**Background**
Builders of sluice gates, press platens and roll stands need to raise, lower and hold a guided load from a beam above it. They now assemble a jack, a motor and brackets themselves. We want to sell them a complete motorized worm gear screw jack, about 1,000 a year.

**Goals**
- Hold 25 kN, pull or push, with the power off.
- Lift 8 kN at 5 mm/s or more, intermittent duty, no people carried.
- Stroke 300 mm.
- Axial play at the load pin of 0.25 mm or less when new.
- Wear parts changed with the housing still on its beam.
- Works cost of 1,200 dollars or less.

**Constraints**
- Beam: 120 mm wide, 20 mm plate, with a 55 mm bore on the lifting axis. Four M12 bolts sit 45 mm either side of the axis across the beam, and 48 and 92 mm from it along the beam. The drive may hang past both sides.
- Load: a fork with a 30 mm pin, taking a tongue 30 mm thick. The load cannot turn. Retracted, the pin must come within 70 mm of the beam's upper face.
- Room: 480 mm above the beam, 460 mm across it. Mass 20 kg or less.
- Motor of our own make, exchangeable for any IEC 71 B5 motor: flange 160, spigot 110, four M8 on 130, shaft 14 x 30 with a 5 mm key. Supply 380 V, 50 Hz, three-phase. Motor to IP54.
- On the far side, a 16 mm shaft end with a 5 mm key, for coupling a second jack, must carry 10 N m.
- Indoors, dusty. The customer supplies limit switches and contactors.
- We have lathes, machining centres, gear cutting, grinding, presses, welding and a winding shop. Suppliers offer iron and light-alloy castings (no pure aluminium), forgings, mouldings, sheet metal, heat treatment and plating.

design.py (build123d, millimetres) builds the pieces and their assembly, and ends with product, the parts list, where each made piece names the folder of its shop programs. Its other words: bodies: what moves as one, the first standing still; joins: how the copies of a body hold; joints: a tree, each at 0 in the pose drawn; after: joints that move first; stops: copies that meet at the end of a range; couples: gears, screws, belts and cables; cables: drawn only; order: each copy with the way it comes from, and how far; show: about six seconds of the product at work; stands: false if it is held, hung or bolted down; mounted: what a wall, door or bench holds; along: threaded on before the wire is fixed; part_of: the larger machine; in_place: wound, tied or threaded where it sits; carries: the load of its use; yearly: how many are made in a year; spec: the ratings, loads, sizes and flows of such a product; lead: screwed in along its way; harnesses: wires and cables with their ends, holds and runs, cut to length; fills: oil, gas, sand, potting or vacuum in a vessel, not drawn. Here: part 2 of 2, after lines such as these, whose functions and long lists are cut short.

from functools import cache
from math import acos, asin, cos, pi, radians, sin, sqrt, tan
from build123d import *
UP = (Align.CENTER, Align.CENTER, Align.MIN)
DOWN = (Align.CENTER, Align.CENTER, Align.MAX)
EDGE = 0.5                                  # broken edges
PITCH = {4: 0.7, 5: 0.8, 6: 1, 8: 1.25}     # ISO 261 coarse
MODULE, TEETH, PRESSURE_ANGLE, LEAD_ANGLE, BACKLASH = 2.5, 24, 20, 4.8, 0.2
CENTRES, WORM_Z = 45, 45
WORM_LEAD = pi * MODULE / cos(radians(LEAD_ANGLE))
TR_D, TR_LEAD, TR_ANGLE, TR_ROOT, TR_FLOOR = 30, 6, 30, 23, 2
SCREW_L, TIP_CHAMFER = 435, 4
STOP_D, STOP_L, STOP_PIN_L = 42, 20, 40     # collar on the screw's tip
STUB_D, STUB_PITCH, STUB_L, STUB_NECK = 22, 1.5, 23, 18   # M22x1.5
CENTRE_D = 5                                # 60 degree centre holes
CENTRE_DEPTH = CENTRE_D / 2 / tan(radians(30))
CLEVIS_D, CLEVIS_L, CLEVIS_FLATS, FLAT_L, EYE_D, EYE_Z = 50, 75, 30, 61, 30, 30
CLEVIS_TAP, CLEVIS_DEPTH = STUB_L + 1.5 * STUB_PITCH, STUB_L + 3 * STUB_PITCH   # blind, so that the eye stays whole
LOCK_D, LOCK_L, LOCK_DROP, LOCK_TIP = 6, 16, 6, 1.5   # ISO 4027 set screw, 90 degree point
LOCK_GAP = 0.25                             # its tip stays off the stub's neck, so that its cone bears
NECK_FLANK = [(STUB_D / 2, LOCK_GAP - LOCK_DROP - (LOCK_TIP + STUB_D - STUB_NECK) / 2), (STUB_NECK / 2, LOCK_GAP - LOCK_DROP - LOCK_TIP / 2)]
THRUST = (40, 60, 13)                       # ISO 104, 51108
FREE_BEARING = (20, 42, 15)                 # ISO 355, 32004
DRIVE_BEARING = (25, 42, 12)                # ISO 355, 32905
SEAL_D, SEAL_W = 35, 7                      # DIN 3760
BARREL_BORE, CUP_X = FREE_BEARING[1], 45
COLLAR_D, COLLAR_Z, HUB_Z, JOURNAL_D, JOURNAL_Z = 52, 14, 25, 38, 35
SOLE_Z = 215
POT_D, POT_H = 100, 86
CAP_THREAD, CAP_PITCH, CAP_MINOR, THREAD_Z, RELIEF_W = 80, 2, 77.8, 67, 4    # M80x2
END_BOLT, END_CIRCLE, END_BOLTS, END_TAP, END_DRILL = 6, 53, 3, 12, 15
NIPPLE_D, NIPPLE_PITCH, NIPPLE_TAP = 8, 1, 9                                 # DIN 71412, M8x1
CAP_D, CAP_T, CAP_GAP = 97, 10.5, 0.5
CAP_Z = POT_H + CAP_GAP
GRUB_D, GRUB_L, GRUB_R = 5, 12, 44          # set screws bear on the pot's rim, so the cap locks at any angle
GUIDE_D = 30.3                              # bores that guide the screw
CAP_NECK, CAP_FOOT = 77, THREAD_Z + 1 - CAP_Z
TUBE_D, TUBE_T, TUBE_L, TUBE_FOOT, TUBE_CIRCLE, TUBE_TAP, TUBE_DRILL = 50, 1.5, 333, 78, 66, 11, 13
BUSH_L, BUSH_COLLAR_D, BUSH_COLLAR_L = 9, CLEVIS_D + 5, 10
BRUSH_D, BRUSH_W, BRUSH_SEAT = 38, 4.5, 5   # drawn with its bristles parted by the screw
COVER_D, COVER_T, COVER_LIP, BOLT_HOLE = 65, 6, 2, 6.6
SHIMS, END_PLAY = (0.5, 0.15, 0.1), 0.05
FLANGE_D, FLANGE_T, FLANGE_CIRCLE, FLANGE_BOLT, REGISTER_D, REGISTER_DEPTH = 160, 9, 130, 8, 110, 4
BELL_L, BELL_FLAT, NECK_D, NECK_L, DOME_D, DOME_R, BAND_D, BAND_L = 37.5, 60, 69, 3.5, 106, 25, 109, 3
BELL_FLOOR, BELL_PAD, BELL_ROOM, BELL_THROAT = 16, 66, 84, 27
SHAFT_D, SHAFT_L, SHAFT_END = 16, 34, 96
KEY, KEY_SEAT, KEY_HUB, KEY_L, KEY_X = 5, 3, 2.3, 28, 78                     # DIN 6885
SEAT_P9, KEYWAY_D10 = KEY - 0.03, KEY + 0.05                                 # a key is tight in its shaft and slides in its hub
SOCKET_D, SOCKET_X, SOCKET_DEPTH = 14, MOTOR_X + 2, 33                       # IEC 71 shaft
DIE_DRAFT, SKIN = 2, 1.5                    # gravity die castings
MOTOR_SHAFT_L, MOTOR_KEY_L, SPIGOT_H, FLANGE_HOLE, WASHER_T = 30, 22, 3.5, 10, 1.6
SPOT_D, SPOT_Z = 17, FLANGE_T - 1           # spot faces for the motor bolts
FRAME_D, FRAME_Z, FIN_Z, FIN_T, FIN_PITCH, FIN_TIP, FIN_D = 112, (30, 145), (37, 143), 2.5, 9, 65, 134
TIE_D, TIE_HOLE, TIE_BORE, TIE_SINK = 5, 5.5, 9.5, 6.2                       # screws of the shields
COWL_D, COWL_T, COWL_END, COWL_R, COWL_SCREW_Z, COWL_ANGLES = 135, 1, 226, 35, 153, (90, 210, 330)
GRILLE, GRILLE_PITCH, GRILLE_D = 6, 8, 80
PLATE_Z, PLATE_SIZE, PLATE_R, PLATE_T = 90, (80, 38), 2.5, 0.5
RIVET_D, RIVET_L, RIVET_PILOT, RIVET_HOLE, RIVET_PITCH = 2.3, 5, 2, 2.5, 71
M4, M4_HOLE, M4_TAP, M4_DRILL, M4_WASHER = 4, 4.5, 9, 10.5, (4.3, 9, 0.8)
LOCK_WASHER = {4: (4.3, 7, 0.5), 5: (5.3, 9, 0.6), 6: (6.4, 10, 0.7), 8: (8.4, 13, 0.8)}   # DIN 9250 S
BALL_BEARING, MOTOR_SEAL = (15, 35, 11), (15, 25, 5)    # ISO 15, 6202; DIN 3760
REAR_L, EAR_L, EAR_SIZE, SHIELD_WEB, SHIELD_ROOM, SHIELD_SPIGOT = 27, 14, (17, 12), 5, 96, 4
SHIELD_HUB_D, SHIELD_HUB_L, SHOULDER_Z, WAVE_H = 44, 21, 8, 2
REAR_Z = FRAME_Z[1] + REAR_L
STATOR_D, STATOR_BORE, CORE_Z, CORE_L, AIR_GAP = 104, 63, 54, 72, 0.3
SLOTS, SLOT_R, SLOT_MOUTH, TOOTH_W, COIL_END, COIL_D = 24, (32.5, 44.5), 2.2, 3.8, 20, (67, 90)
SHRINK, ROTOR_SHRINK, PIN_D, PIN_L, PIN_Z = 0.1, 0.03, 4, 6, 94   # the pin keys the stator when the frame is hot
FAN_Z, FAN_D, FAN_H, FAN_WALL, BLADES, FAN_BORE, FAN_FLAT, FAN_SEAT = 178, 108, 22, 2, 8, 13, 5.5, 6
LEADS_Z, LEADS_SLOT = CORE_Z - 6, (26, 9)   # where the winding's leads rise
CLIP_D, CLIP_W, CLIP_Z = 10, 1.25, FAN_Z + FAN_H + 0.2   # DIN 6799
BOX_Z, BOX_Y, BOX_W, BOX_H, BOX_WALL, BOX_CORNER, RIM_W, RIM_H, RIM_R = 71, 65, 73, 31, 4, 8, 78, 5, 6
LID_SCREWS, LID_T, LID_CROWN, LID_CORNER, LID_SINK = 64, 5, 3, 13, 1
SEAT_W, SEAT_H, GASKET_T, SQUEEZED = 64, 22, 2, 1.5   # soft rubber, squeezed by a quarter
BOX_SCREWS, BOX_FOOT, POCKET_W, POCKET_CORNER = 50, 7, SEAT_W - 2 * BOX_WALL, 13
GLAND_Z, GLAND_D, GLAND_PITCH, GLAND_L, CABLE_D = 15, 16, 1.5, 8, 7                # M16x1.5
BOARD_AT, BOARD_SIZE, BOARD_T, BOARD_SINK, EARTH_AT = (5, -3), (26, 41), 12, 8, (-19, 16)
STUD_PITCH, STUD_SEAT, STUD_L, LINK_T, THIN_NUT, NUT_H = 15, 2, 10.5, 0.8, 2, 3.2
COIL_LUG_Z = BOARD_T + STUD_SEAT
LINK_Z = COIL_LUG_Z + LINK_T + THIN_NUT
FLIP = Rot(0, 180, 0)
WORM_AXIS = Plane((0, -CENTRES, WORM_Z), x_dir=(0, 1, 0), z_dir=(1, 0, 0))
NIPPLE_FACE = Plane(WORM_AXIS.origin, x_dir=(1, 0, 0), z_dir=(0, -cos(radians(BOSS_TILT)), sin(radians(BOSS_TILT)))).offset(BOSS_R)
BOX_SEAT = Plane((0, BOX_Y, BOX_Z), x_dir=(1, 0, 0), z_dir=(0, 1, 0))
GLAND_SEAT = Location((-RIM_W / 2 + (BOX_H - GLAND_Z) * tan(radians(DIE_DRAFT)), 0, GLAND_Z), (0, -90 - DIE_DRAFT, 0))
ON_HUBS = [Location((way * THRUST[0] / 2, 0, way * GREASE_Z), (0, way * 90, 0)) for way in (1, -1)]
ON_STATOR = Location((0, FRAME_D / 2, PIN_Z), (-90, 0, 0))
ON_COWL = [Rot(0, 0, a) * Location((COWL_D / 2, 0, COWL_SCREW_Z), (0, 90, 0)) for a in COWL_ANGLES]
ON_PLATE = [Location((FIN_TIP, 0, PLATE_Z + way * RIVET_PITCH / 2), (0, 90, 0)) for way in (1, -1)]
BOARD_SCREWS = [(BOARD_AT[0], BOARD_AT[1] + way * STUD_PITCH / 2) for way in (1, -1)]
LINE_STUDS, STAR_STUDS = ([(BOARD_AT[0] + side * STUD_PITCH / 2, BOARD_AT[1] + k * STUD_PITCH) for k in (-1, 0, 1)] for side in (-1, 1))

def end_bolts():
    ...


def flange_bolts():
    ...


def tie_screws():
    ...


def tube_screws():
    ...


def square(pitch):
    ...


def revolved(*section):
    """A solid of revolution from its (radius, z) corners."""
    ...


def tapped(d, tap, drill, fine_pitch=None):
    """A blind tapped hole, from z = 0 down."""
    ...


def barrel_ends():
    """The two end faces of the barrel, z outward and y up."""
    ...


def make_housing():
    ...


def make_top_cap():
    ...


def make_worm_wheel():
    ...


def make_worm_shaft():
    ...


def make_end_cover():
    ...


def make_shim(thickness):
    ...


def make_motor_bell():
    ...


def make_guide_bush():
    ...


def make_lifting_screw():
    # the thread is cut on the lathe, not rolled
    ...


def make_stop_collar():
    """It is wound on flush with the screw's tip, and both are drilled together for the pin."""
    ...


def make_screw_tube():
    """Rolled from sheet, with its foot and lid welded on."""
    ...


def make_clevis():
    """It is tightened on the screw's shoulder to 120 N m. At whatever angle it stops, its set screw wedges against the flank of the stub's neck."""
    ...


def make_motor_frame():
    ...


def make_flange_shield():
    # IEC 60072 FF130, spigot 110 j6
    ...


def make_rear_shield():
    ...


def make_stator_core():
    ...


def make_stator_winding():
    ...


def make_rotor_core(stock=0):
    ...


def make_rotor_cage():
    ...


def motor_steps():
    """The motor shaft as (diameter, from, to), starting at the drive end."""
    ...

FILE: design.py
def make_motor_shaft():
    with BuildPart() as shaft:
        for d, start, end in motor_steps():
            with Locations((0, 0, start)):
                Cylinder(d / 2, end - start, align=UP)
        chamfer([shaft.edges().sort_by(Axis.Z)[k] for k in (0, -1)], EDGE)
        with Locations(Pos(0, 0, -MOTOR_SHAFT_L) * FLIP, Pos(0, 0, end)):
            Cone(0, CENTRE_D / 2, CENTRE_DEPTH, align=DOWN, mode=Mode.SUBTRACT)
        with BuildSketch(Plane.XZ.offset(-SOCKET_D / 2)):
            with Locations((0, -MOTOR_SHAFT_L / 2)):
                SlotOverall(MOTOR_KEY_L, SEAT_P9, rotation=90)
        extrude(amount=KEY_SEAT, mode=Mode.SUBTRACT)
        with Locations((0, FAN_FLAT, FAN_Z)):
            Box(FAN_BORE, FAN_BORE, 2 * FAN_H, align=(Align.CENTER, Align.MIN, Align.MIN), mode=Mode.SUBTRACT)
    return shaft.part


def make_fan():
    with BuildPart() as fan:
        with BuildSketch():
            Circle(FAN_BORE / 2 + FAN_WALL + 1)
            with PolarLocations(FAN_D / 4 + 2, BLADES):
                Rectangle(FAN_D / 2 - 8, FAN_WALL)
        extrude(amount=FAN_H, taper=0.8)
        Cone(FAN_D / 2, FAN_D / 2 - 0.1, FAN_WALL, align=UP)
        fillet(fan.edges(Select.NEW).filter_by_position(Axis.Z, FAN_WALL, FAN_WALL), 0.6)
        with BuildSketch(Plane.XY.offset(FAN_H / 2)) as seat:   # it grips, so it has no draft; the bore opens from it to both ends
            Circle(FAN_BORE / 2)
            split(bisect_by=Plane.XZ.offset(-FAN_FLAT))
        extrude(amount=FAN_SEAT / 2, both=True, mode=Mode.SUBTRACT)
        for way in (1, -1):
            mouth = Pos(0, 0, way * FAN_SEAT / 2) * seat.sketch
            extrude(mouth, amount=way * (FAN_H - FAN_SEAT) / 2, taper=-0.55, mode=Mode.SUBTRACT)
    return fan.part


def grille():
    """The centres of the cowl's air inlets."""
    return [cell.position for cell in GridLocations(GRILLE_PITCH, GRILLE_PITCH, *2 * [GRILLE_D // GRILLE_PITCH]).local_locations if cell.position.length < GRILLE_D / 2]


def cowl_form(under=0, start=FRAME_Z[1]):
    """The solid that lies so far under the cowl's outside."""
    with BuildPart() as form:
        with Locations((0, 0, start)):
            Cylinder(COWL_D / 2 - under, COWL_END - under - start, align=UP)
        fillet(form.edges().sort_by(Axis.Z)[-1], COWL_R - under)
    return form.part


def make_fan_cowl():
    with BuildPart() as cowl:
        add(cowl_form())
        add(cowl_form(COWL_T), mode=Mode.SUBTRACT)
        with BuildSketch(Plane.XY.offset(COWL_END)):
            with Locations(*grille()):
                RectangleRounded(GRILLE, GRILLE, 1)
        extrude(amount=-5, mode=Mode.SUBTRACT)
        with Locations(*ON_COWL):
            Hole(M4_HOLE / 2, 3)
    return cowl.part


def octagon(width, corner):
    """A square's outline with its corners cut off."""
    far, near = width / 2, width / 2 - corner
    return [(far, near), (near, far), (-near, far), (-far, near), (-far, -near), (-near, -far), (near, -far), (far, -near)]


@cache
def box_casting():
    """The terminal box as cast. It parts at the top of the rim."""
    with BuildPart() as box:
        with BuildSketch(Plane.XY.offset(BOX_H)):
            Polygon(*octagon(BOX_W, BOX_CORNER), align=None)
        extrude(amount=-BOX_H, taper=DIE_DRAFT)
        for width, depth in ((BOX_W + 1, M4_DRILL + 2), (RIM_W, RIM_H)):
            with BuildSketch(Plane.XY.offset(BOX_H)):
                RectangleRounded(width, width, RIM_R)
            extrude(amount=-depth, taper=DIE_DRAFT)
        with BuildSketch(Plane.XY.offset(BOX_H)):     # pad for the gland
            with Locations((-RIM_W / 2, 0)):
                Rectangle(2 * BOX_WALL, GLAND_D + 12, align=(Align.MIN, Align.CENTER))
        extrude(amount=-BOX_H, taper=DIE_DRAFT)
        with BuildSketch(Plane.XY.offset(BOX_H)):
            Polygon(*octagon(BOX_W - 2 * BOX_WALL, BOX_CORNER - 1), align=None)
        extrude(amount=BOX_WALL - BOX_H, taper=DIE_DRAFT, mode=Mode.SUBTRACT)
        fillet(box.edges().filter_by_position(Axis.Z, 1, BOX_WALL), SKIN)
        with BuildSketch():                 # the floor is open round the terminal board
            Polygon(*octagon(POCKET_W, POCKET_CORNER), align=None)
        extrude(amount=BOX_WALL, taper=-DIE_DRAFT, mode=Mode.SUBTRACT)
        with square(BOX_SCREWS):            # feet stand through the gasket, so that the screws clamp metal on metal
            Cone(BOX_FOOT / 2 - 0.1, BOX_FOOT / 2, SQUEEZED, align=DOWN)
    return box.part


def make_terminal_box():
    with BuildPart() as box:
        add(box_casting())
        with Locations((0, 0, BOX_H)):
            with square(LID_SCREWS):
                add(tapped(M4, M4_TAP, M4_DRILL), mode=Mode.SUBTRACT)
        with Locations((0, 0, BOX_WALL)):
            with square(BOX_SCREWS):
                Hole(M4_HOLE / 2, BOX_WALL + SQUEEZED)
        with Locations(GLAND_SEAT):
            Hole(GLAND_D / 2, GLAND_L)
    return box.part


@cache
def lid_casting():
    with BuildPart() as lid:
        with BuildSketch():
            RectangleRounded(RIM_W, RIM_W, RIM_R)
        extrude(amount=LID_T, taper=DIE_DRAFT)
        fillet(lid.edges().group_by(Axis.Z)[-1], 1.2)
        with BuildSketch(Plane.XY.offset(LID_T)):
            Polygon(*octagon(BOX_W - 2, LID_CORNER), align=None)
        extrude(amount=LID_CROWN, taper=45)
        with BuildSketch():
            Polygon(*octagon(BOX_W - 2 * BOX_WALL - 2, LID_CORNER), align=None)
        extrude(amount=LID_T + LID_CROWN - BOX_WALL, taper=20, mode=Mode.SUBTRACT)
        fillet(lid.edges(Select.LAST).group_by(Axis.Z)[-1], SKIN)
        with Locations((0, 0, LID_T)):
            with square(LID_SCREWS):
                Cone(4.2, 4.4, LID_SINK, align=DOWN, mode=Mode.SUBTRACT)
    return lid.part


def make_box_lid():
    with BuildPart() as lid:
        add(lid_casting())
        with square(LID_SCREWS):
            Hole(M4_HOLE / 2)
    return lid.part


GASKETS = {"box": (BOX_W - 6, octagon(POCKET_W, POCKET_CORNER + 1), BOX_SCREWS, BOX_FOOT + 0.2),      # width, opening, holes' pitch and size
           "lid": (RIM_W, octagon(BOX_W - 2 * BOX_WALL, BOX_CORNER + 1), LID_SCREWS, M4_HOLE)}


def make_gasket(width, opening, pitch, hole):
    with BuildPart() as gasket:
        with BuildSketch():
            RectangleRounded(width, width, RIM_R)
            Polygon(*opening, align=None, mode=Mode.SUBTRACT)
            with square(pitch):
                Circle(hole / 2, mode=Mode.SUBTRACT)
        extrude(amount=GASKET_T)
    return gasket.part


def make_rating_plate():
    with BuildPart() as plate:
        with BuildSketch():
            RectangleRounded(*PLATE_SIZE, PLATE_R)
            with GridLocations(RIVET_PITCH, 0, 2, 1):
                Circle(RIVET_HOLE / 2, mode=Mode.SUBTRACT)
        extrude(amount=PLATE_T)
    return plate.part


# Bought parts

def make_thrust_race():
    bore, outside, width = THRUST
    with BuildPart() as race:
        add(make_ring(bore, outside - 0.2, 4))
        with PolarLocations((bore + outside) / 4, 16):
            Cylinder(3.5, width - 4, align=UP)
    return race.part


def make_thrust_washer():
    r, big, top = THRUST[0] / 2 + 1, THRUST[1] / 2, THRUST[2]
    return revolved((r, top - 4), (big, top - 4), (big, top), (r, top))


def make_cone(bore, outside, width):
    """A taper bearing's cone with its rollers; z = 0 is the cup's back face."""
    small, large = outside / 2 - 3.5, outside / 2 - 1.5
    return revolved((bore / 2, 0), (bore / 2 + 2.5, 0), (small + 2 / (width - 3), 1), (large, width - 3), (bore / 2 + 4, width), (bore / 2, width))


def make_cup(bore, outside, width):
    return revolved((outside / 2 - 3.5, 0), (outside / 2, 0), (outside / 2, width - 3), (outside / 2 - 1.5, width - 3))


def make_seal(shaft, outside=SEAL_D, width=SEAL_W):
    """The back stands on z = 0, the lip faces +z."""
    r, big = shaft / 2, outside / 2
    return revolved((r + 1, 0), (big, 0), (big, width), (big - 1.5, width), (big - 1.5, 1.5), (r + 2, 1.5), (r + 2, width - 1), (r + 0.5, width - 1), (r - 0.3, width - 2), (r + 1, 1.5))


def make_ring(bore, outside, width):
    return revolved((bore / 2, 0), (outside / 2, 0), (outside / 2, width), (bore / 2, width))


def make_ball_rings(bore, outside, width):
    """A ball bearing's inner ring, and its outer ring with the balls."""
    race = [(10.7, 0), (10.7, width / 2 - 2), (10, width / 2), (10.7, width / 2 + 2), (10.7, width)]
    return revolved((bore / 2, width), (bore / 2, 0), *race), revolved((outside / 2, width), (outside / 2, 0), *[(r + 0.05, z) for r, z in race])


def make_key(length):
    with BuildPart() as key:
        with BuildSketch():
            SlotOverall(length, KEY)
        extrude(amount=KEY)
    return key.part


def make_nipple():
    with BuildPart() as nipple:
        with BuildSketch(Plane.XZ):
            Polygon((1, -5.5), (NIPPLE_D / 2, -5.5), (NIPPLE_D / 2, 3.5), (2.4, 5), (2.4, 7), (3.25, 8), (3.25, 9.5), (2, 11.5), (1, 11.5), align=None)
        revolve(axis=Axis.Z)
        with BuildSketch():
            RegularPolygon(4.5, 6, major_radius=False)
            Circle(1, mode=Mode.SUBTRACT)
        extrude(amount=3)
    return nipple.part


def make_screw(d, length, head, across, high, socket=0, tip=0.6):
    """head: "hex", "cap", "pan" or "none"."""
    with BuildPart() as screw:
        Cylinder(d / 2, length, align=DOWN)
        chamfer(screw.edges().sort_by(Axis.Z)[0], tip)
        if head != "none":
            with BuildSketch():
                RegularPolygon(across / 2, 6, major_radius=False) if head == "hex" else Circle(across / 2)
            extrude(amount=high)
        if head == "pan":
            fillet(screw.edges().sort_by(Axis.Z)[-1], high * 0.6)
            with Locations((0, 0, high)):
                for turn in (0, 90):
                    Box(d, d / 4, high * 0.6, rotation=(0, 0, turn), align=DOWN, mode=Mode.SUBTRACT)
        if socket:
            with BuildSketch(Plane.XY.offset(high)):
                RegularPolygon(socket / 2, 6, major_radius=False)
            extrude(amount=-d * 0.55, mode=Mode.SUBTRACT)
    return screw.part


def make_nut(high):
    with BuildPart() as nut:
        with BuildSketch():
            RegularPolygon(3.5, 6, major_radius=False)
            Circle(2, mode=Mode.SUBTRACT)
        extrude(amount=high)
    return nut.part


def make_gland():
    with BuildPart() as gland:
        add(revolved((CABLE_D / 2, -GLAND_L), (GLAND_D / 2, -GLAND_L), (GLAND_D / 2, 5.5), (10.6, 5.5), (10.6, 19), (7.6, 25), (CABLE_D / 2, 25)))
        with BuildSketch():
            RegularPolygon(9.5, 6, major_radius=False)
            Circle(CABLE_D / 2, mode=Mode.SUBTRACT)
        extrude(amount=3.5)
    return gland.part


def make_wave_washer():
    wave = lambda r: Edge.make_spline([(r * cos(a), r * sin(a), (WAVE_H - 0.4) / 2 + 0.9 * cos(3 * a)) for a in (k * pi / 12 for k in range(24))], periodic=True)
    with BuildPart() as washer:
        extrude(Face.make_surface_from_curves(wave(14.5), wave(17.2)), amount=0.4, dir=(0, 0, 1))
    return washer.part


def make_clip():
    with BuildPart() as clip:
        with BuildSketch():
            Circle(10)
            Circle(CLIP_D / 2, mode=Mode.SUBTRACT)
            Rectangle(8.4, 12, align=(Align.CENTER, Align.MIN), mode=Mode.SUBTRACT)
        extrude(amount=1.2)
    return clip.part


def make_terminal_board():
    """The screws lie sunk, 8 of creepage from the studs."""
    with BuildPart() as board:
        with BuildSketch():
            with Locations(BOARD_AT):
                RectangleRounded(*BOARD_SIZE, 3)
        extrude(amount=BOARD_T)
        with Locations(*[(*at, BOARD_T) for at in BOARD_SCREWS]):
            CounterBoreHole(M4_HOLE / 2, 4.3, BOARD_SINK)
        with Locations(*[(*at, BOARD_T) for at in LINE_STUDS + STAR_STUDS]):
            add(make_terminal_stud(), mode=Mode.SUBTRACT)
    return board.part


def make_terminal_stud():
    with BuildPart() as stud:
        Cylinder(3.5, STUD_SEAT, align=UP)
        Cylinder(M4 / 2, STUD_SEAT + STUD_L, align=UP)
        Cylinder(1.5, BOARD_T / 3, align=DOWN)
        with Locations((0, 0, -BOARD_T / 3)):   # the head that is moulded in
            Box(4, 4, 2)
    return stud.part


def make_star_link():
    with BuildPart() as link:
        with BuildSketch():
            SlotCenterToCenter(STUD_PITCH, 8, rotation=90)
            with GridLocations(0, STUD_PITCH, 1, 2):
                Circle(M4_WASHER[0] / 2, mode=Mode.SUBTRACT)
        extrude(amount=LINK_T)
    return link.part


def make_drive_screw():
    with BuildPart() as rivet:
        Cylinder(2, 1.4, align=UP)
        fillet(rivet.edges().sort_by(Axis.Z)[-1], 1.2)
        Cylinder(RIVET_D / 2, RIVET_L, align=DOWN)
    return rivet.part


# Places in the product
SOLE = Pos(0, 0, SOLE_Z)
WHEEL = Pos(0, 0, SOLE_Z + WORM_Z)
WORM = SOLE * Location(WORM_AXIS)
FREE_END, MOTOR_END = (SOLE * Location(face) for face in barrel_ends())
COVER = FREE_END * Pos(0, 0, sum(SHIMS))
MOTOR = MOTOR_END * Pos(0, 0, BELL_L)
SEAT = MOTOR * Location(BOX_SEAT)
BOX = SEAT * Pos(0, 0, SQUEEZED)
LID = BOX * Pos(0, 0, BOX_H + SQUEEZED)
REAR = MOTOR * Pos(0, 0, REAR_Z) * FLIP
CORES = MOTOR * Pos(0, 0, CORE_Z)
KEY_UP = Rot(-90, 0, 90)
STUDS = [SEAT * Pos(*at) for at in LINE_STUDS + STAR_STUDS]
# three links, for delta; in star two of them lie on each other
LINKS = [STUDS[4] * Pos(0, way * STUD_PITCH / 2, LINK_Z + k * LINK_T) for k, way in enumerate((1, -1, -1))]

# Fasteners with their thread and the seats of their lock washers
LOCKED = {"Cover bolt": (END_BOLT, [COVER * Pos(0, 0, COVER_T) * at for at in end_bolts()]),
          "Bell screw": (END_BOLT, [MOTOR_END * Pos(0, 0, BELL_FLOOR) * at for at in end_bolts()]),
          "Motor bolt": (FLANGE_BOLT, [MOTOR * Pos(0, 0, SPOT_Z + WASHER_T) * at for at in flange_bolts()]),
          "Flange shield screw": (TIE_D, [MOTOR * Pos(0, 0, TIE_SINK) * at * FLIP for at in tie_screws()]),
          "Rear shield screw": (TIE_D, [REAR * Pos(0, 0, REAR_L - EAR_L) * at * FLIP for at in tie_screws()]),
          "Cowl screw": (M4, [MOTOR * at * Pos(0, 0, M4_WASHER[2]) for at in ON_COWL]),
          "Box screw": (M4, [BOX * Pos(0, 0, BOX_WALL) * at for at in square(BOX_SCREWS)]),
          "Board screw": (M4, [SEAT * Pos(*at, BOARD_T - BOARD_SINK) for at in BOARD_SCREWS]),
          "Terminal nut": (M4, [stud * Pos(0, 0, LINK_Z + layers * LINK_T) for stud, layers in zip(STUDS, (1, 1, 1, 3, 3, 1))]),
          "Earth screw": (M4, [SEAT * Pos(*EARTH_AT, LINK_T + M4_WASHER[2])]),   # the lug lies on the frame's bare, milled boss
          "Lid screw": (M4, [LID * Pos(0, 0, LID_T - LID_SINK) * at for at in square(LID_SCREWS)]),
          "Tube screw": (TIE_D, [SOLE * Pos(0, 0, CAP_Z + CAP_T + TUBE_T) * at for at in tube_screws()])}


def lock_seats(d):
    return [seat for size, seats in LOCKED.values() if size == d for seat in seats]


def heads(name):
    d, seats = LOCKED[name]
    return [seat * Pos(0, 0, LOCK_WASHER[d][2]) for seat in seats]


if __name__ == "__main__":
    race, washer, stud, link = make_thrust_race(), make_thrust_washer(), make_terminal_stud(), make_star_link()
    nut, thin_nut = make_nut(NUT_H), make_nut(THIN_NUT)
    cover_bolt, bell_screw = make_screw(END_BOLT, 16, "hex", 10, 4), make_screw(END_BOLT, 25, "cap", 10, 6, 5)
    motor_bolt, motor_washer = make_screw(FLANGE_BOLT, 20, "cap", 13, 5, 5), make_ring(8.4, 16, WASHER_T)
    flange_screw, rear_screw, tube_screw = (make_screw(TIE_D, length, "cap", 8.5, 5, 4) for length in (35, 25, 12))
    short_screw, long_screw, box_screw = (make_screw(M4, length, "pan", 8, 3.1) for length in (10, 12, 16))
    lock = {d: make_ring(*size) for d, size in LOCK_WASHER.items()}
    cap_grub, rivet, motor_seal = make_screw(GRUB_D, GRUB_L, "none", 0, 0, 2.5), make_drive_screw(), make_seal(*MOTOR_SEAL)
    (inner_ring, outer_ring), small_washer = make_ball_rings(*BALL_BEARING), make_ring(*M4_WASHER)
    thrust = [WHEEL * turn * Pos(0, 0, COLLAR_Z) for turn in (FLIP, Rot())]
    free_bearing, drive_bearing = WORM * Pos(0, 0, CUP_X) * FLIP, WORM * Pos(0, 0, -CUP_X)
    rotor_bearings = [MOTOR * Pos(0, 0, SHOULDER_Z), REAR * Pos(0, 0, SHOULDER_Z + WAVE_H)]
    assembly = Compound(children=[
        SOLE * make_housing(),  # Housing-1
        SOLE * make_guide_bush(),  # Guide bush-1
        SOLE * Pos(0, 0, BRUSH_SEAT - BUSH_COLLAR_L - BRUSH_W) * make_ring(GUIDE_D, BRUSH_D, BRUSH_W),  # Brush ring-1
        WHEEL * make_worm_wheel(),  # Worm wheel-1
        *[place * race for place in thrust],  # Thrust bearing race
        *[place * washer for place in thrust],  # Thrust bearing washer
        SOLE * Pos(0, 0, CAP_Z) * make_top_cap(),  # Top cap-1
        *[SOLE * Pos(x, 0, POT_H + GRUB_L) * cap_grub for x in (GRUB_R, -GRUB_R)],  # Cap set screw
        WORM * Rot(0, 0, 90) * make_worm_shaft(),  # Worm shaft-1
        free_bearing * make_cone(*FREE_BEARING),  # Free bearing cone-1
        free_bearing * make_cup(*FREE_BEARING),  # Free bearing cup-1
        drive_bearing * make_cone(*DRIVE_BEARING),  # Drive bearing cone-1
        drive_bearing * make_cup(*DRIVE_BEARING),  # Drive bearing cup-1
        WORM * Pos(0, SHAFT_D / 2 - KEY_SEAT, KEY_X) * KEY_UP * make_key(KEY_L),  # Shaft key-1
        FREE_END * make_shim(SHIMS[0]),  # Shim-1
        FREE_END * Pos(0, 0, SHIMS[0]) * make_shim(SHIMS[1]),  # Medium shim-1
        FREE_END * Pos(0, 0, sum(SHIMS[:2])) * make_shim(SHIMS[2]),  # Thin shim-1
        COVER * make_end_cover(),  # End cover-1
        COVER * Pos(0, 0, COVER_T - COVER_LIP) * FLIP * make_seal(FREE_BEARING[0]),  # Cover seal-1
        *[place * cover_bolt for place in heads("Cover bolt")],  # Cover bolt
        MOTOR_END * make_motor_bell(),  # Motor bell-1
        MOTOR_END * Pos(0, 0, SEAL_W) * FLIP * make_seal(DRIVE_BEARING[0]),  # Bell seal-1
        *[place * bell_screw for place in heads("Bell screw")],  # Bell screw
        SOLE * Location(NIPPLE_FACE) * make_nipple(),  # Grease nipple-1
        Pos(0, 0, CLEVIS_L) * make_lifting_screw(),  # Lifting screw-1
        Location() * make_clevis(),  # Clevis-1
        Pos(0, 0, CLEVIS_L + SCREW_L - STOP_L) * make_stop_collar(),  # Stop collar-1
        Location((0, STOP_PIN_L / 2, CLEVIS_L + SCREW_L - STOP_L / 2), (90, 0, 0)) * make_ring(PIN_D - 1.6, PIN_D, STOP_PIN_L),  # Stop pin-1
        SOLE * Pos(0, 0, CAP_Z + CAP_T) * make_screw_tube(),  # Screw tube-1
        *[place * tube_screw for place in heads("Tube screw")],  # Tube screw
        Location((0, -STUB_NECK / 2 - LOCK_GAP - LOCK_L, CLEVIS_L - LOCK_DROP), (90, 0, 0)) * make_screw(LOCK_D, LOCK_L, "none", 0, 0, 3, (LOCK_D - LOCK_TIP) / 2),  # Clevis set screw-1
        MOTOR * make_motor_frame(),  # Motor frame-1
        CORES * make_stator_core(),  # Stator core-1
        CORES * make_stator_winding(),  # Stator winding-1
        MOTOR * ON_STATOR * Pos(0, 0, -PIN_L) * make_ring(PIN_D - 1.6, PIN_D, PIN_L),  # Stator pin-1
        MOTOR * make_motor_shaft(),  # Motor shaft-1
        CORES * make_rotor_core(),  # Rotor core-1
        CORES * make_rotor_cage(),  # Rotor cage-1
        *[place * inner_ring for place in rotor_bearings],  # Ball bearing inner ring
        *[place * outer_ring for place in rotor_bearings],  # Ball bearing outer ring
        MOTOR * make_flange_shield(),  # Flange shield-1
        *[place * flange_screw for place in heads("Flange shield screw")],  # Flange shield screw
        REAR * Pos(0, 0, SHOULDER_Z) * make_wave_washer(),  # Wave washer-1
        REAR * make_rear_shield(),  # Rear shield-1
        *[place * rear_screw for place in heads("Rear shield screw")],  # Rear shield screw
        *[shield * Pos(0, 0, MOTOR_SEAL[2] + EDGE) * FLIP * motor_seal for shield in (MOTOR, REAR)],  # Shield seal
        MOTOR * Pos(0, 0, FAN_Z) * make_fan(),  # Fan-1
        MOTOR * Pos(0, 0, CLIP_Z) * make_clip(),  # Fan clip-1
        MOTOR * make_fan_cowl(),  # Fan cowl-1
        *[MOTOR * at * small_washer for at in ON_COWL],  # Cowl washer
        *[place * short_screw for place in heads("Cowl screw")],  # Cowl screw
        MOTOR * Pos(0, SOCKET_D / 2 - KEY_SEAT, -MOTOR_SHAFT_L / 2) * KEY_UP * make_key(MOTOR_KEY_L),  # Motor key-1
        MOTOR * Location((FIN_TIP, 0, PLATE_Z), (0, 90, 0)) * make_rating_plate(),  # Rating plate-1
        *[MOTOR * at * Pos(0, 0, PLATE_T) * rivet for at in ON_PLATE],  # Drive screw
        *[MOTOR * Pos(0, 0, SPOT_Z) * at * motor_washer for at in flange_bolts()],  # Motor washer
        *[place * motor_bolt for place in heads("Motor bolt")],  # Motor bolt
        SEAT * make_gasket(*GASKETS["box"]),  # Box gasket-1
        BOX * make_terminal_box(),  # Terminal box-1
        *[place * box_screw for place in heads("Box screw")],  # Box screw
        SEAT * make_terminal_board(),  # Terminal board-1
        *[place * long_screw for place in heads("Board screw")],  # Board screw
        *[place * Pos(0, 0, BOARD_T) * stud for place in STUDS],  # Terminal stud
        *[place * Pos(0, 0, COIL_LUG_Z + LINK_T) * thin_nut for place in STUDS],  # Lug nut
        STUDS[3] * Pos(0, 0, LINK_Z) * small_washer,  # Link washer-1
        *[place * link for place in LINKS],  # Star link
        *[place * nut for place in heads("Terminal nut")],  # Terminal nut
        SEAT * Pos(*EARTH_AT, LINK_T) * small_washer,  # Earth washer-1
        heads("Earth screw")[0] * short_screw,  # Earth screw-1
        BOX * GLAND_SEAT * make_gland(),  # Cable gland-1
        BOX * Pos(0, 0, BOX_H) * make_gasket(*GASKETS["lid"]),  # Lid gasket-1
        LID * make_box_lid(),  # Box lid-1
        *[place * long_screw for place in heads("Lid screw")],  # Lid screw
        *[seat * lock[4] for seat in lock_seats(4)],  # Lock washer M4
        *[seat * lock[5] for seat in lock_seats(5)],  # Lock washer M5
        *[seat * lock[6] for seat in lock_seats(6)],  # Lock washer M6
        *[seat * lock[8] for seat in lock_seats(8)],  # Lock washer M8
    ])


def copies(name, count):
    return [f"{name}-{k + 1}" for k in range(count)]


def lock_washers(name):
    d, seats = LOCKED[name]
    return [f"Lock washer M{d}-{lock_seats(d).index(seat) + 1}" for seat in seats]


def fasten(name, way, travel):
    """The steps that put on a fastener's lock washers and then its copies."""
    return [{"put": put, "from": way, "travel": travel} for put in (lock_washers(name), copies(name, len(LOCKED[name][1])))]


def made(folder, material, finish, **more):
    return {"folder": folder, "material": material, "finish": finish, **more}


def bought(name, material, finish, grams, **more):
    return {"bought": name, "material": material, "finish": finish, "grams": grams, **more}


def thread(male, d, pitch, start, end):
    return {"male": male, "d": d, "pitch": pitch, "from": list(start), "to": list(end)}


def tapping(place, d, pitch, depth):
    return thread(False, d, pitch, place.position, (place * Pos(0, 0, -depth)).position)


def point(place, x=0, y=0, z=0):
    return [round(v, 3) for v in (place * Pos(x, y, z)).position]


BLUE, SILVER = "#24489c paint", "#b4b9c2 paint"
DIE_CAST, BOARD = "aluminium A356", "terminal board, 6 studs M4, 500 V 16 A"
RETRACT, EXTEND = SOLE_Z - BUSH_COLLAR_L - CLEVIS_L, SOLE_Z + CAP_Z + CAP_T + STOP_L - SCREW_L - CLEVIS_L
PER_MM = 360 * TEETH / TR_LEAD              # motor degrees for 1 mm of lift
X, Y, Z = [1, 0, 0], [0, 1, 0], [0, 0, 1]
MINUS_X, MINUS_Y, MINUS_Z = [-1, 0, 0], [0, -1, 0], [0, 0, -1]
AMPS, LEAD_END, PHASE_ENDS = 1.1, 105, ["U1", "V1", "W1", "W2", "U2", "V2"]
SUPPLY = [("L1", "u", "brown", AMPS), ("L2", "v", "black", AMPS), ("L3", "w", "grey", AMPS), ("PE", "pe", "green-yellow", 0)]
RATED = 25000                               # static load in newtons, push or pull

product = {
    "name": "Motorized worm gear screw jack",
    "yearly": 1000,
    "pieces": {
        "Housing": made("housing", "ductile iron", BLUE, threads=[
            thread(False, CAP_THREAD, CAP_PITCH, (0, 0, POT_H), (0, 0, THREAD_Z)), tapping(Location(NIPPLE_FACE), NIPPLE_D, NIPPLE_PITCH, NIPPLE_TAP)]),
        "Top cap": made("top_cap", "ductile iron", BLUE, threads=[thread(True, CAP_THREAD, CAP_PITCH, (0, 0, CAP_FOOT), (0, 0, -RELIEF_W))]),
        "Motor bell": made("motor_bell", "aluminium A356", BLUE),
        "Stop collar": made("stop_collar", "steel C45", "steel"),
        "Stop pin": bought("spring pin ISO 8752 4x40", "spring steel", "blackened steel", 2.5),
        "Screw tube": made("screw_tube", "aluminium 1050-H14", BLUE),
        "Tube screw": {"bought": "ISO4762 M5x12"},
        "Brush ring": bought("ring brush 38x24x4.5, bristles inward", "PP", "black plastic", 3),
        "End cover": made("end_cover", "cast iron", BLUE),
        "Shim": made("shim", "steel DC01", "steel"),
        "Medium shim": made("medium_shim", "steel DC01", "steel"),
        "Thin shim": made("thin_shim", "steel DC01", "steel"),
        "Worm wheel": made("worm_wheel", "bronze CuAl10", "bronze"),
        "Worm shaft": made("worm_shaft", "alloy steel 42CrMo4", "steel"),
        "Guide bush": made("guide_bush", "bronze CuSn12", "bronze"),
        "Lifting screw": made("lifting_screw", "steel C45", "steel", threads=[thread(True, STUB_D, STUB_PITCH, (0, 0, -STUB_L), (0, 0, NECK_FLANK[0][1]))]),
        "Clevis": made("clevis", "steel C45", "zinc steel", threads=[tapping(Pos(0, 0, CLEVIS_L), STUB_D, STUB_PITCH, CLEVIS_TAP)]),
        "Thrust bearing race": bought("thrust ball bearing 51108", "bearing steel 100Cr6", "steel", 75),
        "Thrust bearing washer": bought("thrust ball bearing 51108", "bearing steel 100Cr6", "steel", 45),
        "Free bearing cone": bought("taper roller bearing 32004", "bearing steel 100Cr6", "steel", 65),
        "Free bearing cup": bought("taper roller bearing 32004", "bearing steel 100Cr6", "steel", 35),
        "Drive bearing cone": bought("taper roller bearing 32905", "bearing steel 100Cr6", "steel", 42),
        "Drive bearing cup": bought("taper roller bearing 32905", "bearing steel 100Cr6", "steel", 22),
        "Cover seal": bought("lip seal DIN 3760 A 20x35x7", "rubber NBR", "black rubber", 8),
        "Bell seal": bought("lip seal DIN 3760 A 25x35x7", "rubber NBR", "black rubber", 6),
        "Shaft key": bought("parallel key DIN 6885 A 5x5x28", "steel C45", "steel", 5),
        "Motor key": bought("parallel key DIN 6885 A 5x5x22", "steel C45", "steel", 4),
        "Grease nipple": bought("grease nipple DIN 71412 A M8x1", "brass C360", "brass", 5, threads=[thread(True, NIPPLE_D, NIPPLE_PITCH, (0, 0, 0), (0, 0, -5.5))]),
        "Cap set screw": {"bought": "ISO4026 M5x12", "finish": BLUE},
        "Clevis set screw": bought("cone point set screw ISO 4027 M6x16, 45H", "alloy steel 42CrMo4", "zinc steel", 2.5, threads=[thread(True, LOCK_D, PITCH[LOCK_D], (0, 0, 0), (0, 0, -LOCK_L))]),
        "Cover bolt": {"bought": "ISO4017 M6x16", "finish": BLUE},
        "Bell screw": {"bought": "ISO4762 M6x25"},
        # a hexagon key reaches them beside the shield, where no socket would
        "Motor bolt": bought("low head socket screw DIN 7984 M8x20, 8.8", "bolt steel 23MnB4", "zinc steel", 10, threads=[thread(True, FLANGE_BOLT, PITCH[FLANGE_BOLT], (0, 0, 0), (0, 0, -20))]),
        "Motor washer": {"bought": "ISO7089 M8"},
        "Motor frame": made("motor_frame", DIE_CAST, SILVER),
        "Flange shield": made("flange_shield", DIE_CAST, "#a5a5a3 paint"),
        "Rear shield": made("rear_shield", DIE_CAST, SILVER),
        "Terminal box": made("terminal_box", DIE_CAST, SILVER, threads=[tapping(GLAND_SEAT, GLAND_D, GLAND_PITCH, (RIM_W - BOX_W) / 2 + BOX_WALL)]),
        "Box lid": made("box_lid", DIE_CAST, SILVER),
        "Stator core": made("stator_core", "electrical steel M400-50A", "steel"),
        "Stator winding": made("stator_winding", "copper winding", "copper"),
        "Rotor core": made("rotor_core", "electrical steel M400-50A", "steel"),
        "Rotor cage": made("rotor_cage", DIE_CAST, "aluminium"),   # 39 % IACS, not pure aluminium, with bars and rings sized for it to run at 1370 rpm
        "Motor shaft": made("motor_shaft", "steel C45", "steel"),
        "Fan": made("fan", "PP", "black plastic"),
        "Fan cowl": made("fan_cowl", "steel DC01", "#979ea8 paint"),
        "Rating plate": made("rating_plate", "aluminium 1050-H14", "black paint"),
        "Box gasket": made("box_gasket", "rubber NBR", "black rubber"),
        "Lid gasket": made("lid_gasket", "rubber NBR", "black rubber"),
        "Ball bearing inner ring": {"bought": "BEARING 6202"},
        "Ball bearing outer ring": {"bought": "BEARING 6202"},
        "Shield seal": bought("lip seal DIN 3760 A 15x25x5", "rubber NBR", "black rubber", 3),
        "Wave washer": bought("wave spring washer 29x34.5x0.4, free height 3.2, for bearing 6202", "spring steel", "blackened steel", 1, flexible=True),
        "Fan clip": {"bought": "DIN6799 10"},
        "Drive screw": bought("round head drive screw 2.3x5, copper plated", "cold-heading steel C10C", "copper", 0.2, threads=[thread(True, RIVET_D, -1, (0, 0, 0), (0, 0, -RIVET_L))]),
        "Terminal board": bought(BOARD, "bakelite", "black plastic", 12),
        "Terminal stud": bought(BOARD, "brass C360", "brass", 2, threads=[thread(True, M4, PITCH[M4], (0, 0, STUD_SEAT), (0, 0, STUD_SEAT + STUD_L))]),
        "Star link": bought("terminal board link, M4 at 15", "brass C260", "brass", 1),
        "Lug nut": {"bought": "ISO4035 M4", "finish": "brass"},
        "Link washer": {"bought": "ISO7089 M4", "finish": "brass"},
        "Earth washer": {"bought": "ISO7089 M4", "finish": "brass"},
        "Terminal nut": {"bought": "ISO4032 M4", "finish": "brass"},
        "Cable gland": {"bought": "GLAND M16"},
        "Cowl washer": {"bought": "ISO7089 M4"},
        "Flange shield screw": {"bought": "ISO4762 M5x35"},
        "Rear shield screw": {"bought": "ISO4762 M5x25"},
        "Cowl screw": {"bought": "ISO7045 M4x10"},
        "Earth screw": {"bought": "ISO7045 M4x10"},
        "Box screw": {"bought": "ISO7045 M4x16"},
        "Stator pin": bought("spring pin ISO 8752 4x6", "spring steel", "blackened steel", 0.4),
        **{f"Lock washer M{d}": bought(f"ribbed lock washer DIN 9250 S {d}", "spring steel", "zinc steel", round(d * d / 130, 1)) for d in LOCK_WASHER},
        **{name: {"bought": "ISO7045 M4x12"} for name in ("Board screw", "Lid screw")},
    },
    "bodies": {
        "frame": ["Housing-1"],
        "worm": ["Worm shaft-1", "Free bearing cone-1", "Drive bearing cone-1", "Shaft key-1", "Motor shaft-1", "Motor key-1", "Rotor core-1", "Rotor cage-1",
                 *copies("Ball bearing inner ring", 2), "Fan-1", "Fan clip-1"],
        "wheel": ["Worm wheel-1", *copies("Thrust bearing race", 2)],
        "screw": ["Lifting screw-1", "Clevis-1", "Clevis set screw-1", "Stop collar-1", "Stop pin-1"],
    },
    "joins": [["Guide bush-1", "Housing-1", "press"], ["Cover seal-1", "End cover-1", "press"], ["Bell seal-1", "Motor bell-1", "press"],
              ["Shaft key-1", "Worm shaft-1", "press"], ["Motor key-1", "Motor shaft-1", "press"],
              ["Drive bearing cone-1", "Worm shaft-1", "press"], ["Fan-1", "Motor shaft-1", "press"],
              ["Clevis-1", "Lifting screw-1", "glue"],   # thread-locking adhesive
              *[[race, "Worm wheel-1", "press"] for race in copies("Thrust bearing race", 2)],
              ["Stator core-1", "Motor frame-1", "press"],   # shrunk into the heated frame
              ["Stator winding-1", "Stator core-1", "glue"],   # wedged, laced and varnished
              ["Rotor core-1", "Motor shaft-1", "press"], ["Rotor cage-1", "Rotor core-1", "overmould"],
              *[[ring, "Motor shaft-1", "press"] for ring in copies("Ball bearing inner ring", 2)],
              ["Shield seal-1", "Flange shield-1", "press"], ["Shield seal-2", "Rear shield-1", "press"],
              ["Stator pin-1", "Motor frame-1", "press"],
              ["Brush ring-1", "Guide bush-1", "press"],
              ["Stop pin-1", "Lifting screw-1", "press"], ["Stop pin-1", "Stop collar-1", "press"]],
    "joints": [
        # the worm turns all round; its range is what the stroke allows
        {"name": "worm", "type": "hinge", "on": "frame", "moves": "worm", "at": point(WORM), "axis": X, "range": [EXTEND * PER_MM, RETRACT * PER_MM]},
        {"name": "wheel", "type": "hinge", "on": "frame", "moves": "wheel", "at": point(WHEEL), "axis": Z},
        # only the pinned load keeps the screw from turning
        {"name": "lift", "type": "slide", "on": "frame", "moves": "screw", "at": point(WHEEL), "axis": Z, "range": [EXTEND, RETRACT]},
    ],
    "stops": [{"joint": "lift", "at": RETRACT, "between": ["Clevis-1", "Guide bush-1"]},   # no working stops: the host's limit switches end both ways
              {"joint": "lift", "at": EXTEND, "between": ["Stop collar-1", "Top cap-1"]}],
    "couples": [{"follows": "wheel", "drive": "worm", "ratio": -1 / TEETH, "between": ["Worm wheel-1", "Worm shaft-1"]},
                {"follows": "lift", "drive": "wheel", "ratio": -TR_LEAD / 360, "between": ["Lifting screw-1", "Worm wheel-1"]}],
    "order": [
        {"put": ["Housing-1"]},
        {"put": ["Guide bush-1"], "from": MINUS_Z, "travel": 20},
        {"put": ["Brush ring-1"], "from": MINUS_Z, "travel": 20},
        {"group": "wheel", "steps": [
            {"put": ["Worm wheel-1"]},
            {"put": ["Thrust bearing race-1", "Thrust bearing washer-1"], "from": MINUS_Z, "travel": 30},
            {"put": ["Thrust bearing race-2", "Thrust bearing washer-2"], "from": Z, "travel": 30}]},
        {"put": ["@wheel"], "from": Z, "travel": 85},
        {"put": ["Top cap-1"], "from": Z, "travel": 25},
        {"put": copies("Cap set screw", 2), "from": Z, "travel": 15},
        {"group": "worm", "steps": [{"put": ["Worm shaft-1"]}, {"put": ["Drive bearing cone-1", "Drive bearing cup-1"], "from": MINUS_X, "travel": 60}]},
        {"put": ["@worm"], "from": MINUS_X, "travel": 160, "lead": WORM_LEAD, "at": point(WORM)},
        {"put": ["Free bearing cone-1", "Free bearing cup-1"], "from": X, "travel": 70},
        {"group": "bell", "steps": [{"put": ["Motor bell-1"]}, {"put": ["Bell seal-1"], "from": X, "travel": 20}]},
        {"put": ["@bell"], "from": MINUS_X, "travel": 50},
        *fasten("Bell screw", MINUS_X, 50),
        *[{"put": [shim], "from": X, "travel": 50} for shim in ("Shim-1", "Medium shim-1", "Thin shim-1")],   # picked for the end play
        {"group": "cover", "steps": [{"put": ["End cover-1"]}, {"put": ["Cover seal-1"], "from": MINUS_X, "travel": 15}]},
        {"put": ["@cover"], "from": X, "travel": 55},
        *fasten("Cover bolt", X, 45),
        {"put": ["Shaft key-1"], "from": Z, "travel": 10},
        {"put": ["Grease nipple-1"], "from": list(NIPPLE_FACE.z_dir), "travel": 15},
        {"group": "screw", "steps": [
            {"put": ["Lifting screw-1"]},
            {"put": ["Clevis-1"], "from": MINUS_Z, "travel": 25},
            {"put": ["Clevis set screw-1"], "from": MINUS_Y, "travel": 20}]},
        {"put": ["@screw"], "from": MINUS_Z, "travel": 324, "lead": TR_LEAD, "at": point(WHEEL)},
        {"put": ["Stop collar-1"], "from": Z, "travel": 25, "lead": TR_LEAD, "at": point(WHEEL)},
        {"put": ["Stop pin-1"], "from": Y, "travel": 45},
        {"put": ["Screw tube-1"], "from": Z, "travel": 205},
        *fasten("Tube screw", Z, 20),
        {"group": "stator", "steps": [{"put": ["Stator core-1"]}, {"put": ["Stator winding-1"], "in_place": "wound"}]},
        {"group": "rotor", "steps": [
            {"put": ["Rotor core-1"]},
            {"put": ["Rotor cage-1"], "from": X, "travel": 90},   # it is cast in the core's slots
            {"put": ["Motor shaft-1"], "from": X, "travel": 160},
            {"put": ["Ball bearing inner ring-1", "Ball bearing outer ring-1"], "from": X, "travel": 55},
            {"put": ["Ball bearing inner ring-2", "Ball bearing outer ring-2"], "from": MINUS_X, "travel": 60}]},
        {"group": "front", "steps": [{"put": ["Flange shield-1"]}, {"put": ["Shield seal-1"], "from": MINUS_X, "travel": 40}]},
        {"group": "rear", "steps": [{"put": ["Rear shield-1"]}, *[{"put": [copy], "from": X, "travel": 35} for copy in ("Shield seal-2", "Wave washer-1")]]},
        {"group": "motor", "steps": [
            {"put": ["Motor frame-1"]},
            {"put": ["Stator pin-1"], "from": Z, "travel": 20},
            {"put": ["@stator"], "from": MINUS_X, "travel": 120},   # up to the fixture's depth stop
            {"put": ["@front"], "from": X, "travel": 10},
            *fasten("Flange shield screw", X, 40),
            {"put": ["@rotor"], "from": MINUS_X, "travel": 180},
            {"put": ["@rear"], "from": MINUS_X, "travel": 70},
            *fasten("Rear shield screw", MINUS_X, 30),
            {"put": ["Fan-1"], "from": MINUS_X, "travel": 30},
            {"put": ["Fan clip-1"], "from": MINUS_Z, "travel": 20},
            {"put": ["Fan cowl-1"], "from": MINUS_X, "travel": 70},
            *[{"put": [copy], "from": list(Plane(MOTOR * at).z_dir), "travel": 12}
              for at, *stack in zip(ON_COWL, copies("Cowl washer", 3), lock_washers("Cowl screw"), copies("Cowl screw", 3)) for copy in stack],
            {"put": ["Rating plate-1"], "from": MINUS_Y, "travel": 10},
            {"put": copies("Drive screw", 2), "from": MINUS_Y, "travel": 10},
            {"put": ["Box gasket-1"], "from": Z, "travel": 10},
            {"put": ["Terminal box-1"], "from": Z, "travel": 10},
            *fasten("Box screw", Z, 45),
            {"put": ["Terminal board-1", *copies("Terminal stud", 6)], "from": Z, "travel": 40},
            *fasten("Board screw", Z, 45),
            *[{"put": put, "from": Z, "travel": 25} for put in (copies("Lug nut", 6), ["Link washer-1"], *[[link] for link in copies("Star link", 3)])],
            {"put": ["Motor key-1"], "from": Z, "travel": 10}]},
        {"put": ["@motor"], "from": MINUS_X, "travel": 40},
        *[{"group": f"bolt {k}", "steps": [{"put": [f"Motor bolt-{k}"]}, *[{"put": [copy], "from": X, "travel": 22} for copy in (lock, f"Motor washer-{k}")]]}
          for k, lock in enumerate(lock_washers("Motor bolt"), 1)],
        *[{"put": [f"@bolt {k}"], "path": [[-20, 0, 0], [0, -at.position.X, at.position.Y]]} for k, at in enumerate(flange_bolts(), 1)],
        {"put": ["Cable gland-1"], "from": Y, "travel": 15},
        *fasten("Terminal nut", Z, 35),
        {"put": ["Earth washer-1"], "from": Z, "travel": 35},
        *fasten("Earth screw", Z, 45),
        {"put": ["Lid gasket-1"], "from": Z, "travel": 10},
        {"put": ["Box lid-1"], "from": Z, "travel": 10},
        *fasten("Lid screw", Z, 15),
    ],

    "show": [{"move": {"worm": 125 * PER_MM}, "seconds": 2, "steady": True}, {"move": {"worm": -175 * PER_MM}, "seconds": 4, "steady": True}],
    "harnesses": [
        {"name": "Winding leads", "after": "Board screw-2",   # the six coil ends rise beside the board, and their lugs drop onto the studs
         "ends": {"coil": {"on": "Stator winding-1", "by": "lead", "at": point(MOTOR, 0, COIL_D[1] / 2, LEADS_Z), "out": Z, "row": Y, "pitch": 2.4},
                  **{end: {"on": f"Terminal stud-{k}", "by": "ring M4", "at": point(stud, z=COIL_LUG_Z), "out": [0.7, 0.7 * side, 0], "row": Z}
                     for k, (end, stud, side) in enumerate(zip(PHASE_ENDS, STUDS, (1, 1, 1, -1, -1, -1)), 1)}},
         "holds": {"fork": {"at": point(SEAT, 2, 23, 0), "along": Z}},
         "runs": [{"via": ["coil", 21, "fork"], "cover": "white sleeve"}, *[["fork", length, end] for length, end in zip((54, 39, 36, 62, 43, 38), PHASE_ENDS)]],
         "wires": [[end, f"coil.{k}", f"{end}.1", "0.5 mm2 silicone white", AMPS] for k, end in enumerate(PHASE_ENDS, 1)]},
        # fuses, reversing contactors and overload relay belong to the host
        {"name": "Supply lead", "after": "Cable gland-1",
         "ends": {"mains": {"by": "open", "at": point(BOX, -LEAD_END, 0, GLAND_Z), "out": MINUS_Y},
                  "jacket": {"by": "strip", "at": point(BOX * GLAND_SEAT, z=-11), "along": MINUS_Y},
                  **{end: {"on": f"Terminal stud-{k}", "by": "ring M4", "at": point(stud, z=LINK_Z), "out": Y, "row": Z} for k, (end, stud) in enumerate(zip("uvw", STUDS), 1)},
                  "pe": {"on": "Motor frame-1", "by": "ring M4", "at": point(SEAT, *EARTH_AT), "out": MINUS_X, "row": Z}},
         "holds": {"gland": {"by": "Cable gland-1", "at": point(BOX * GLAND_SEAT, z=10), "along": MINUS_Y}},
         "runs": [["mains", 57, "gland", 21, "jacket"], ["jacket", 36, "u"], ["jacket", 15, "v"], ["jacket", 36, point(SEAT, -14, 6, 27), "w"], ["jacket", 50, point(SEAT, -21, -12, 6), "pe"]],
         "cables": [{"kind": "4x1.0 cable", "d": CABLE_D, "from": "mains", "to": "jacket", "cores": [[net, str(k), str(k), colour, amps] for k, (net, _, colour, amps) in enumerate(SUPPLY, 1)]}],
         "wires": [[net, f"jacket.{k}", f"{end}.1", f"1.0 mm2 {colour}", amps] for k, (net, end, colour, amps) in enumerate(SUPPLY, 1)]}],
    "fills": [{"in": "Housing-1", "of": "grease", "litres": 0.08}],
    "carries": [{"on": ["Clevis-1"], "newtons": RATED}],
    "spec": {"mates": [["Motor bell-1", "IEC 71 B5 bell"], ["Worm shaft-1", "keyed hub 14"], ["Worm shaft-1", "keyed shaft 16"],
                       ["Flange shield-1", "IEC 71 B5 motor", point(MOTOR), X], ["Motor shaft-1", "keyed shaft 14"]],
             "work": [{"drive": "worm", "by": "motor", "out": "lift", "travel": 300, "newtons": 8000, "rated": 2560}],
             "loads": [{"on": "Clevis-1", "newtons": RATED, "way": way, "at": [0, 0, EYE_Z]} for way in (Z, MINUS_Z)]
                      + [{"in": "Box lid-1", "bar": 0.2}],   # the air in the shut motor when it warms
             "flows": [{"of": "grease", "in": point(SOLE * Location(NIPPLE_FACE), z=10), "out": point(WHEEL * ON_HUBS[0], z=-3), "bore": 1.5}],
             "volts": 380, "watts": 370, "ip": 54, "size": [410, None, 645], "grams": 18500},
    "part_of": "lifting gear whose guided load is pinned to the clevis and keeps the screw from turning",
    "stands": False,
    "mounted": ["Housing-1"],
}
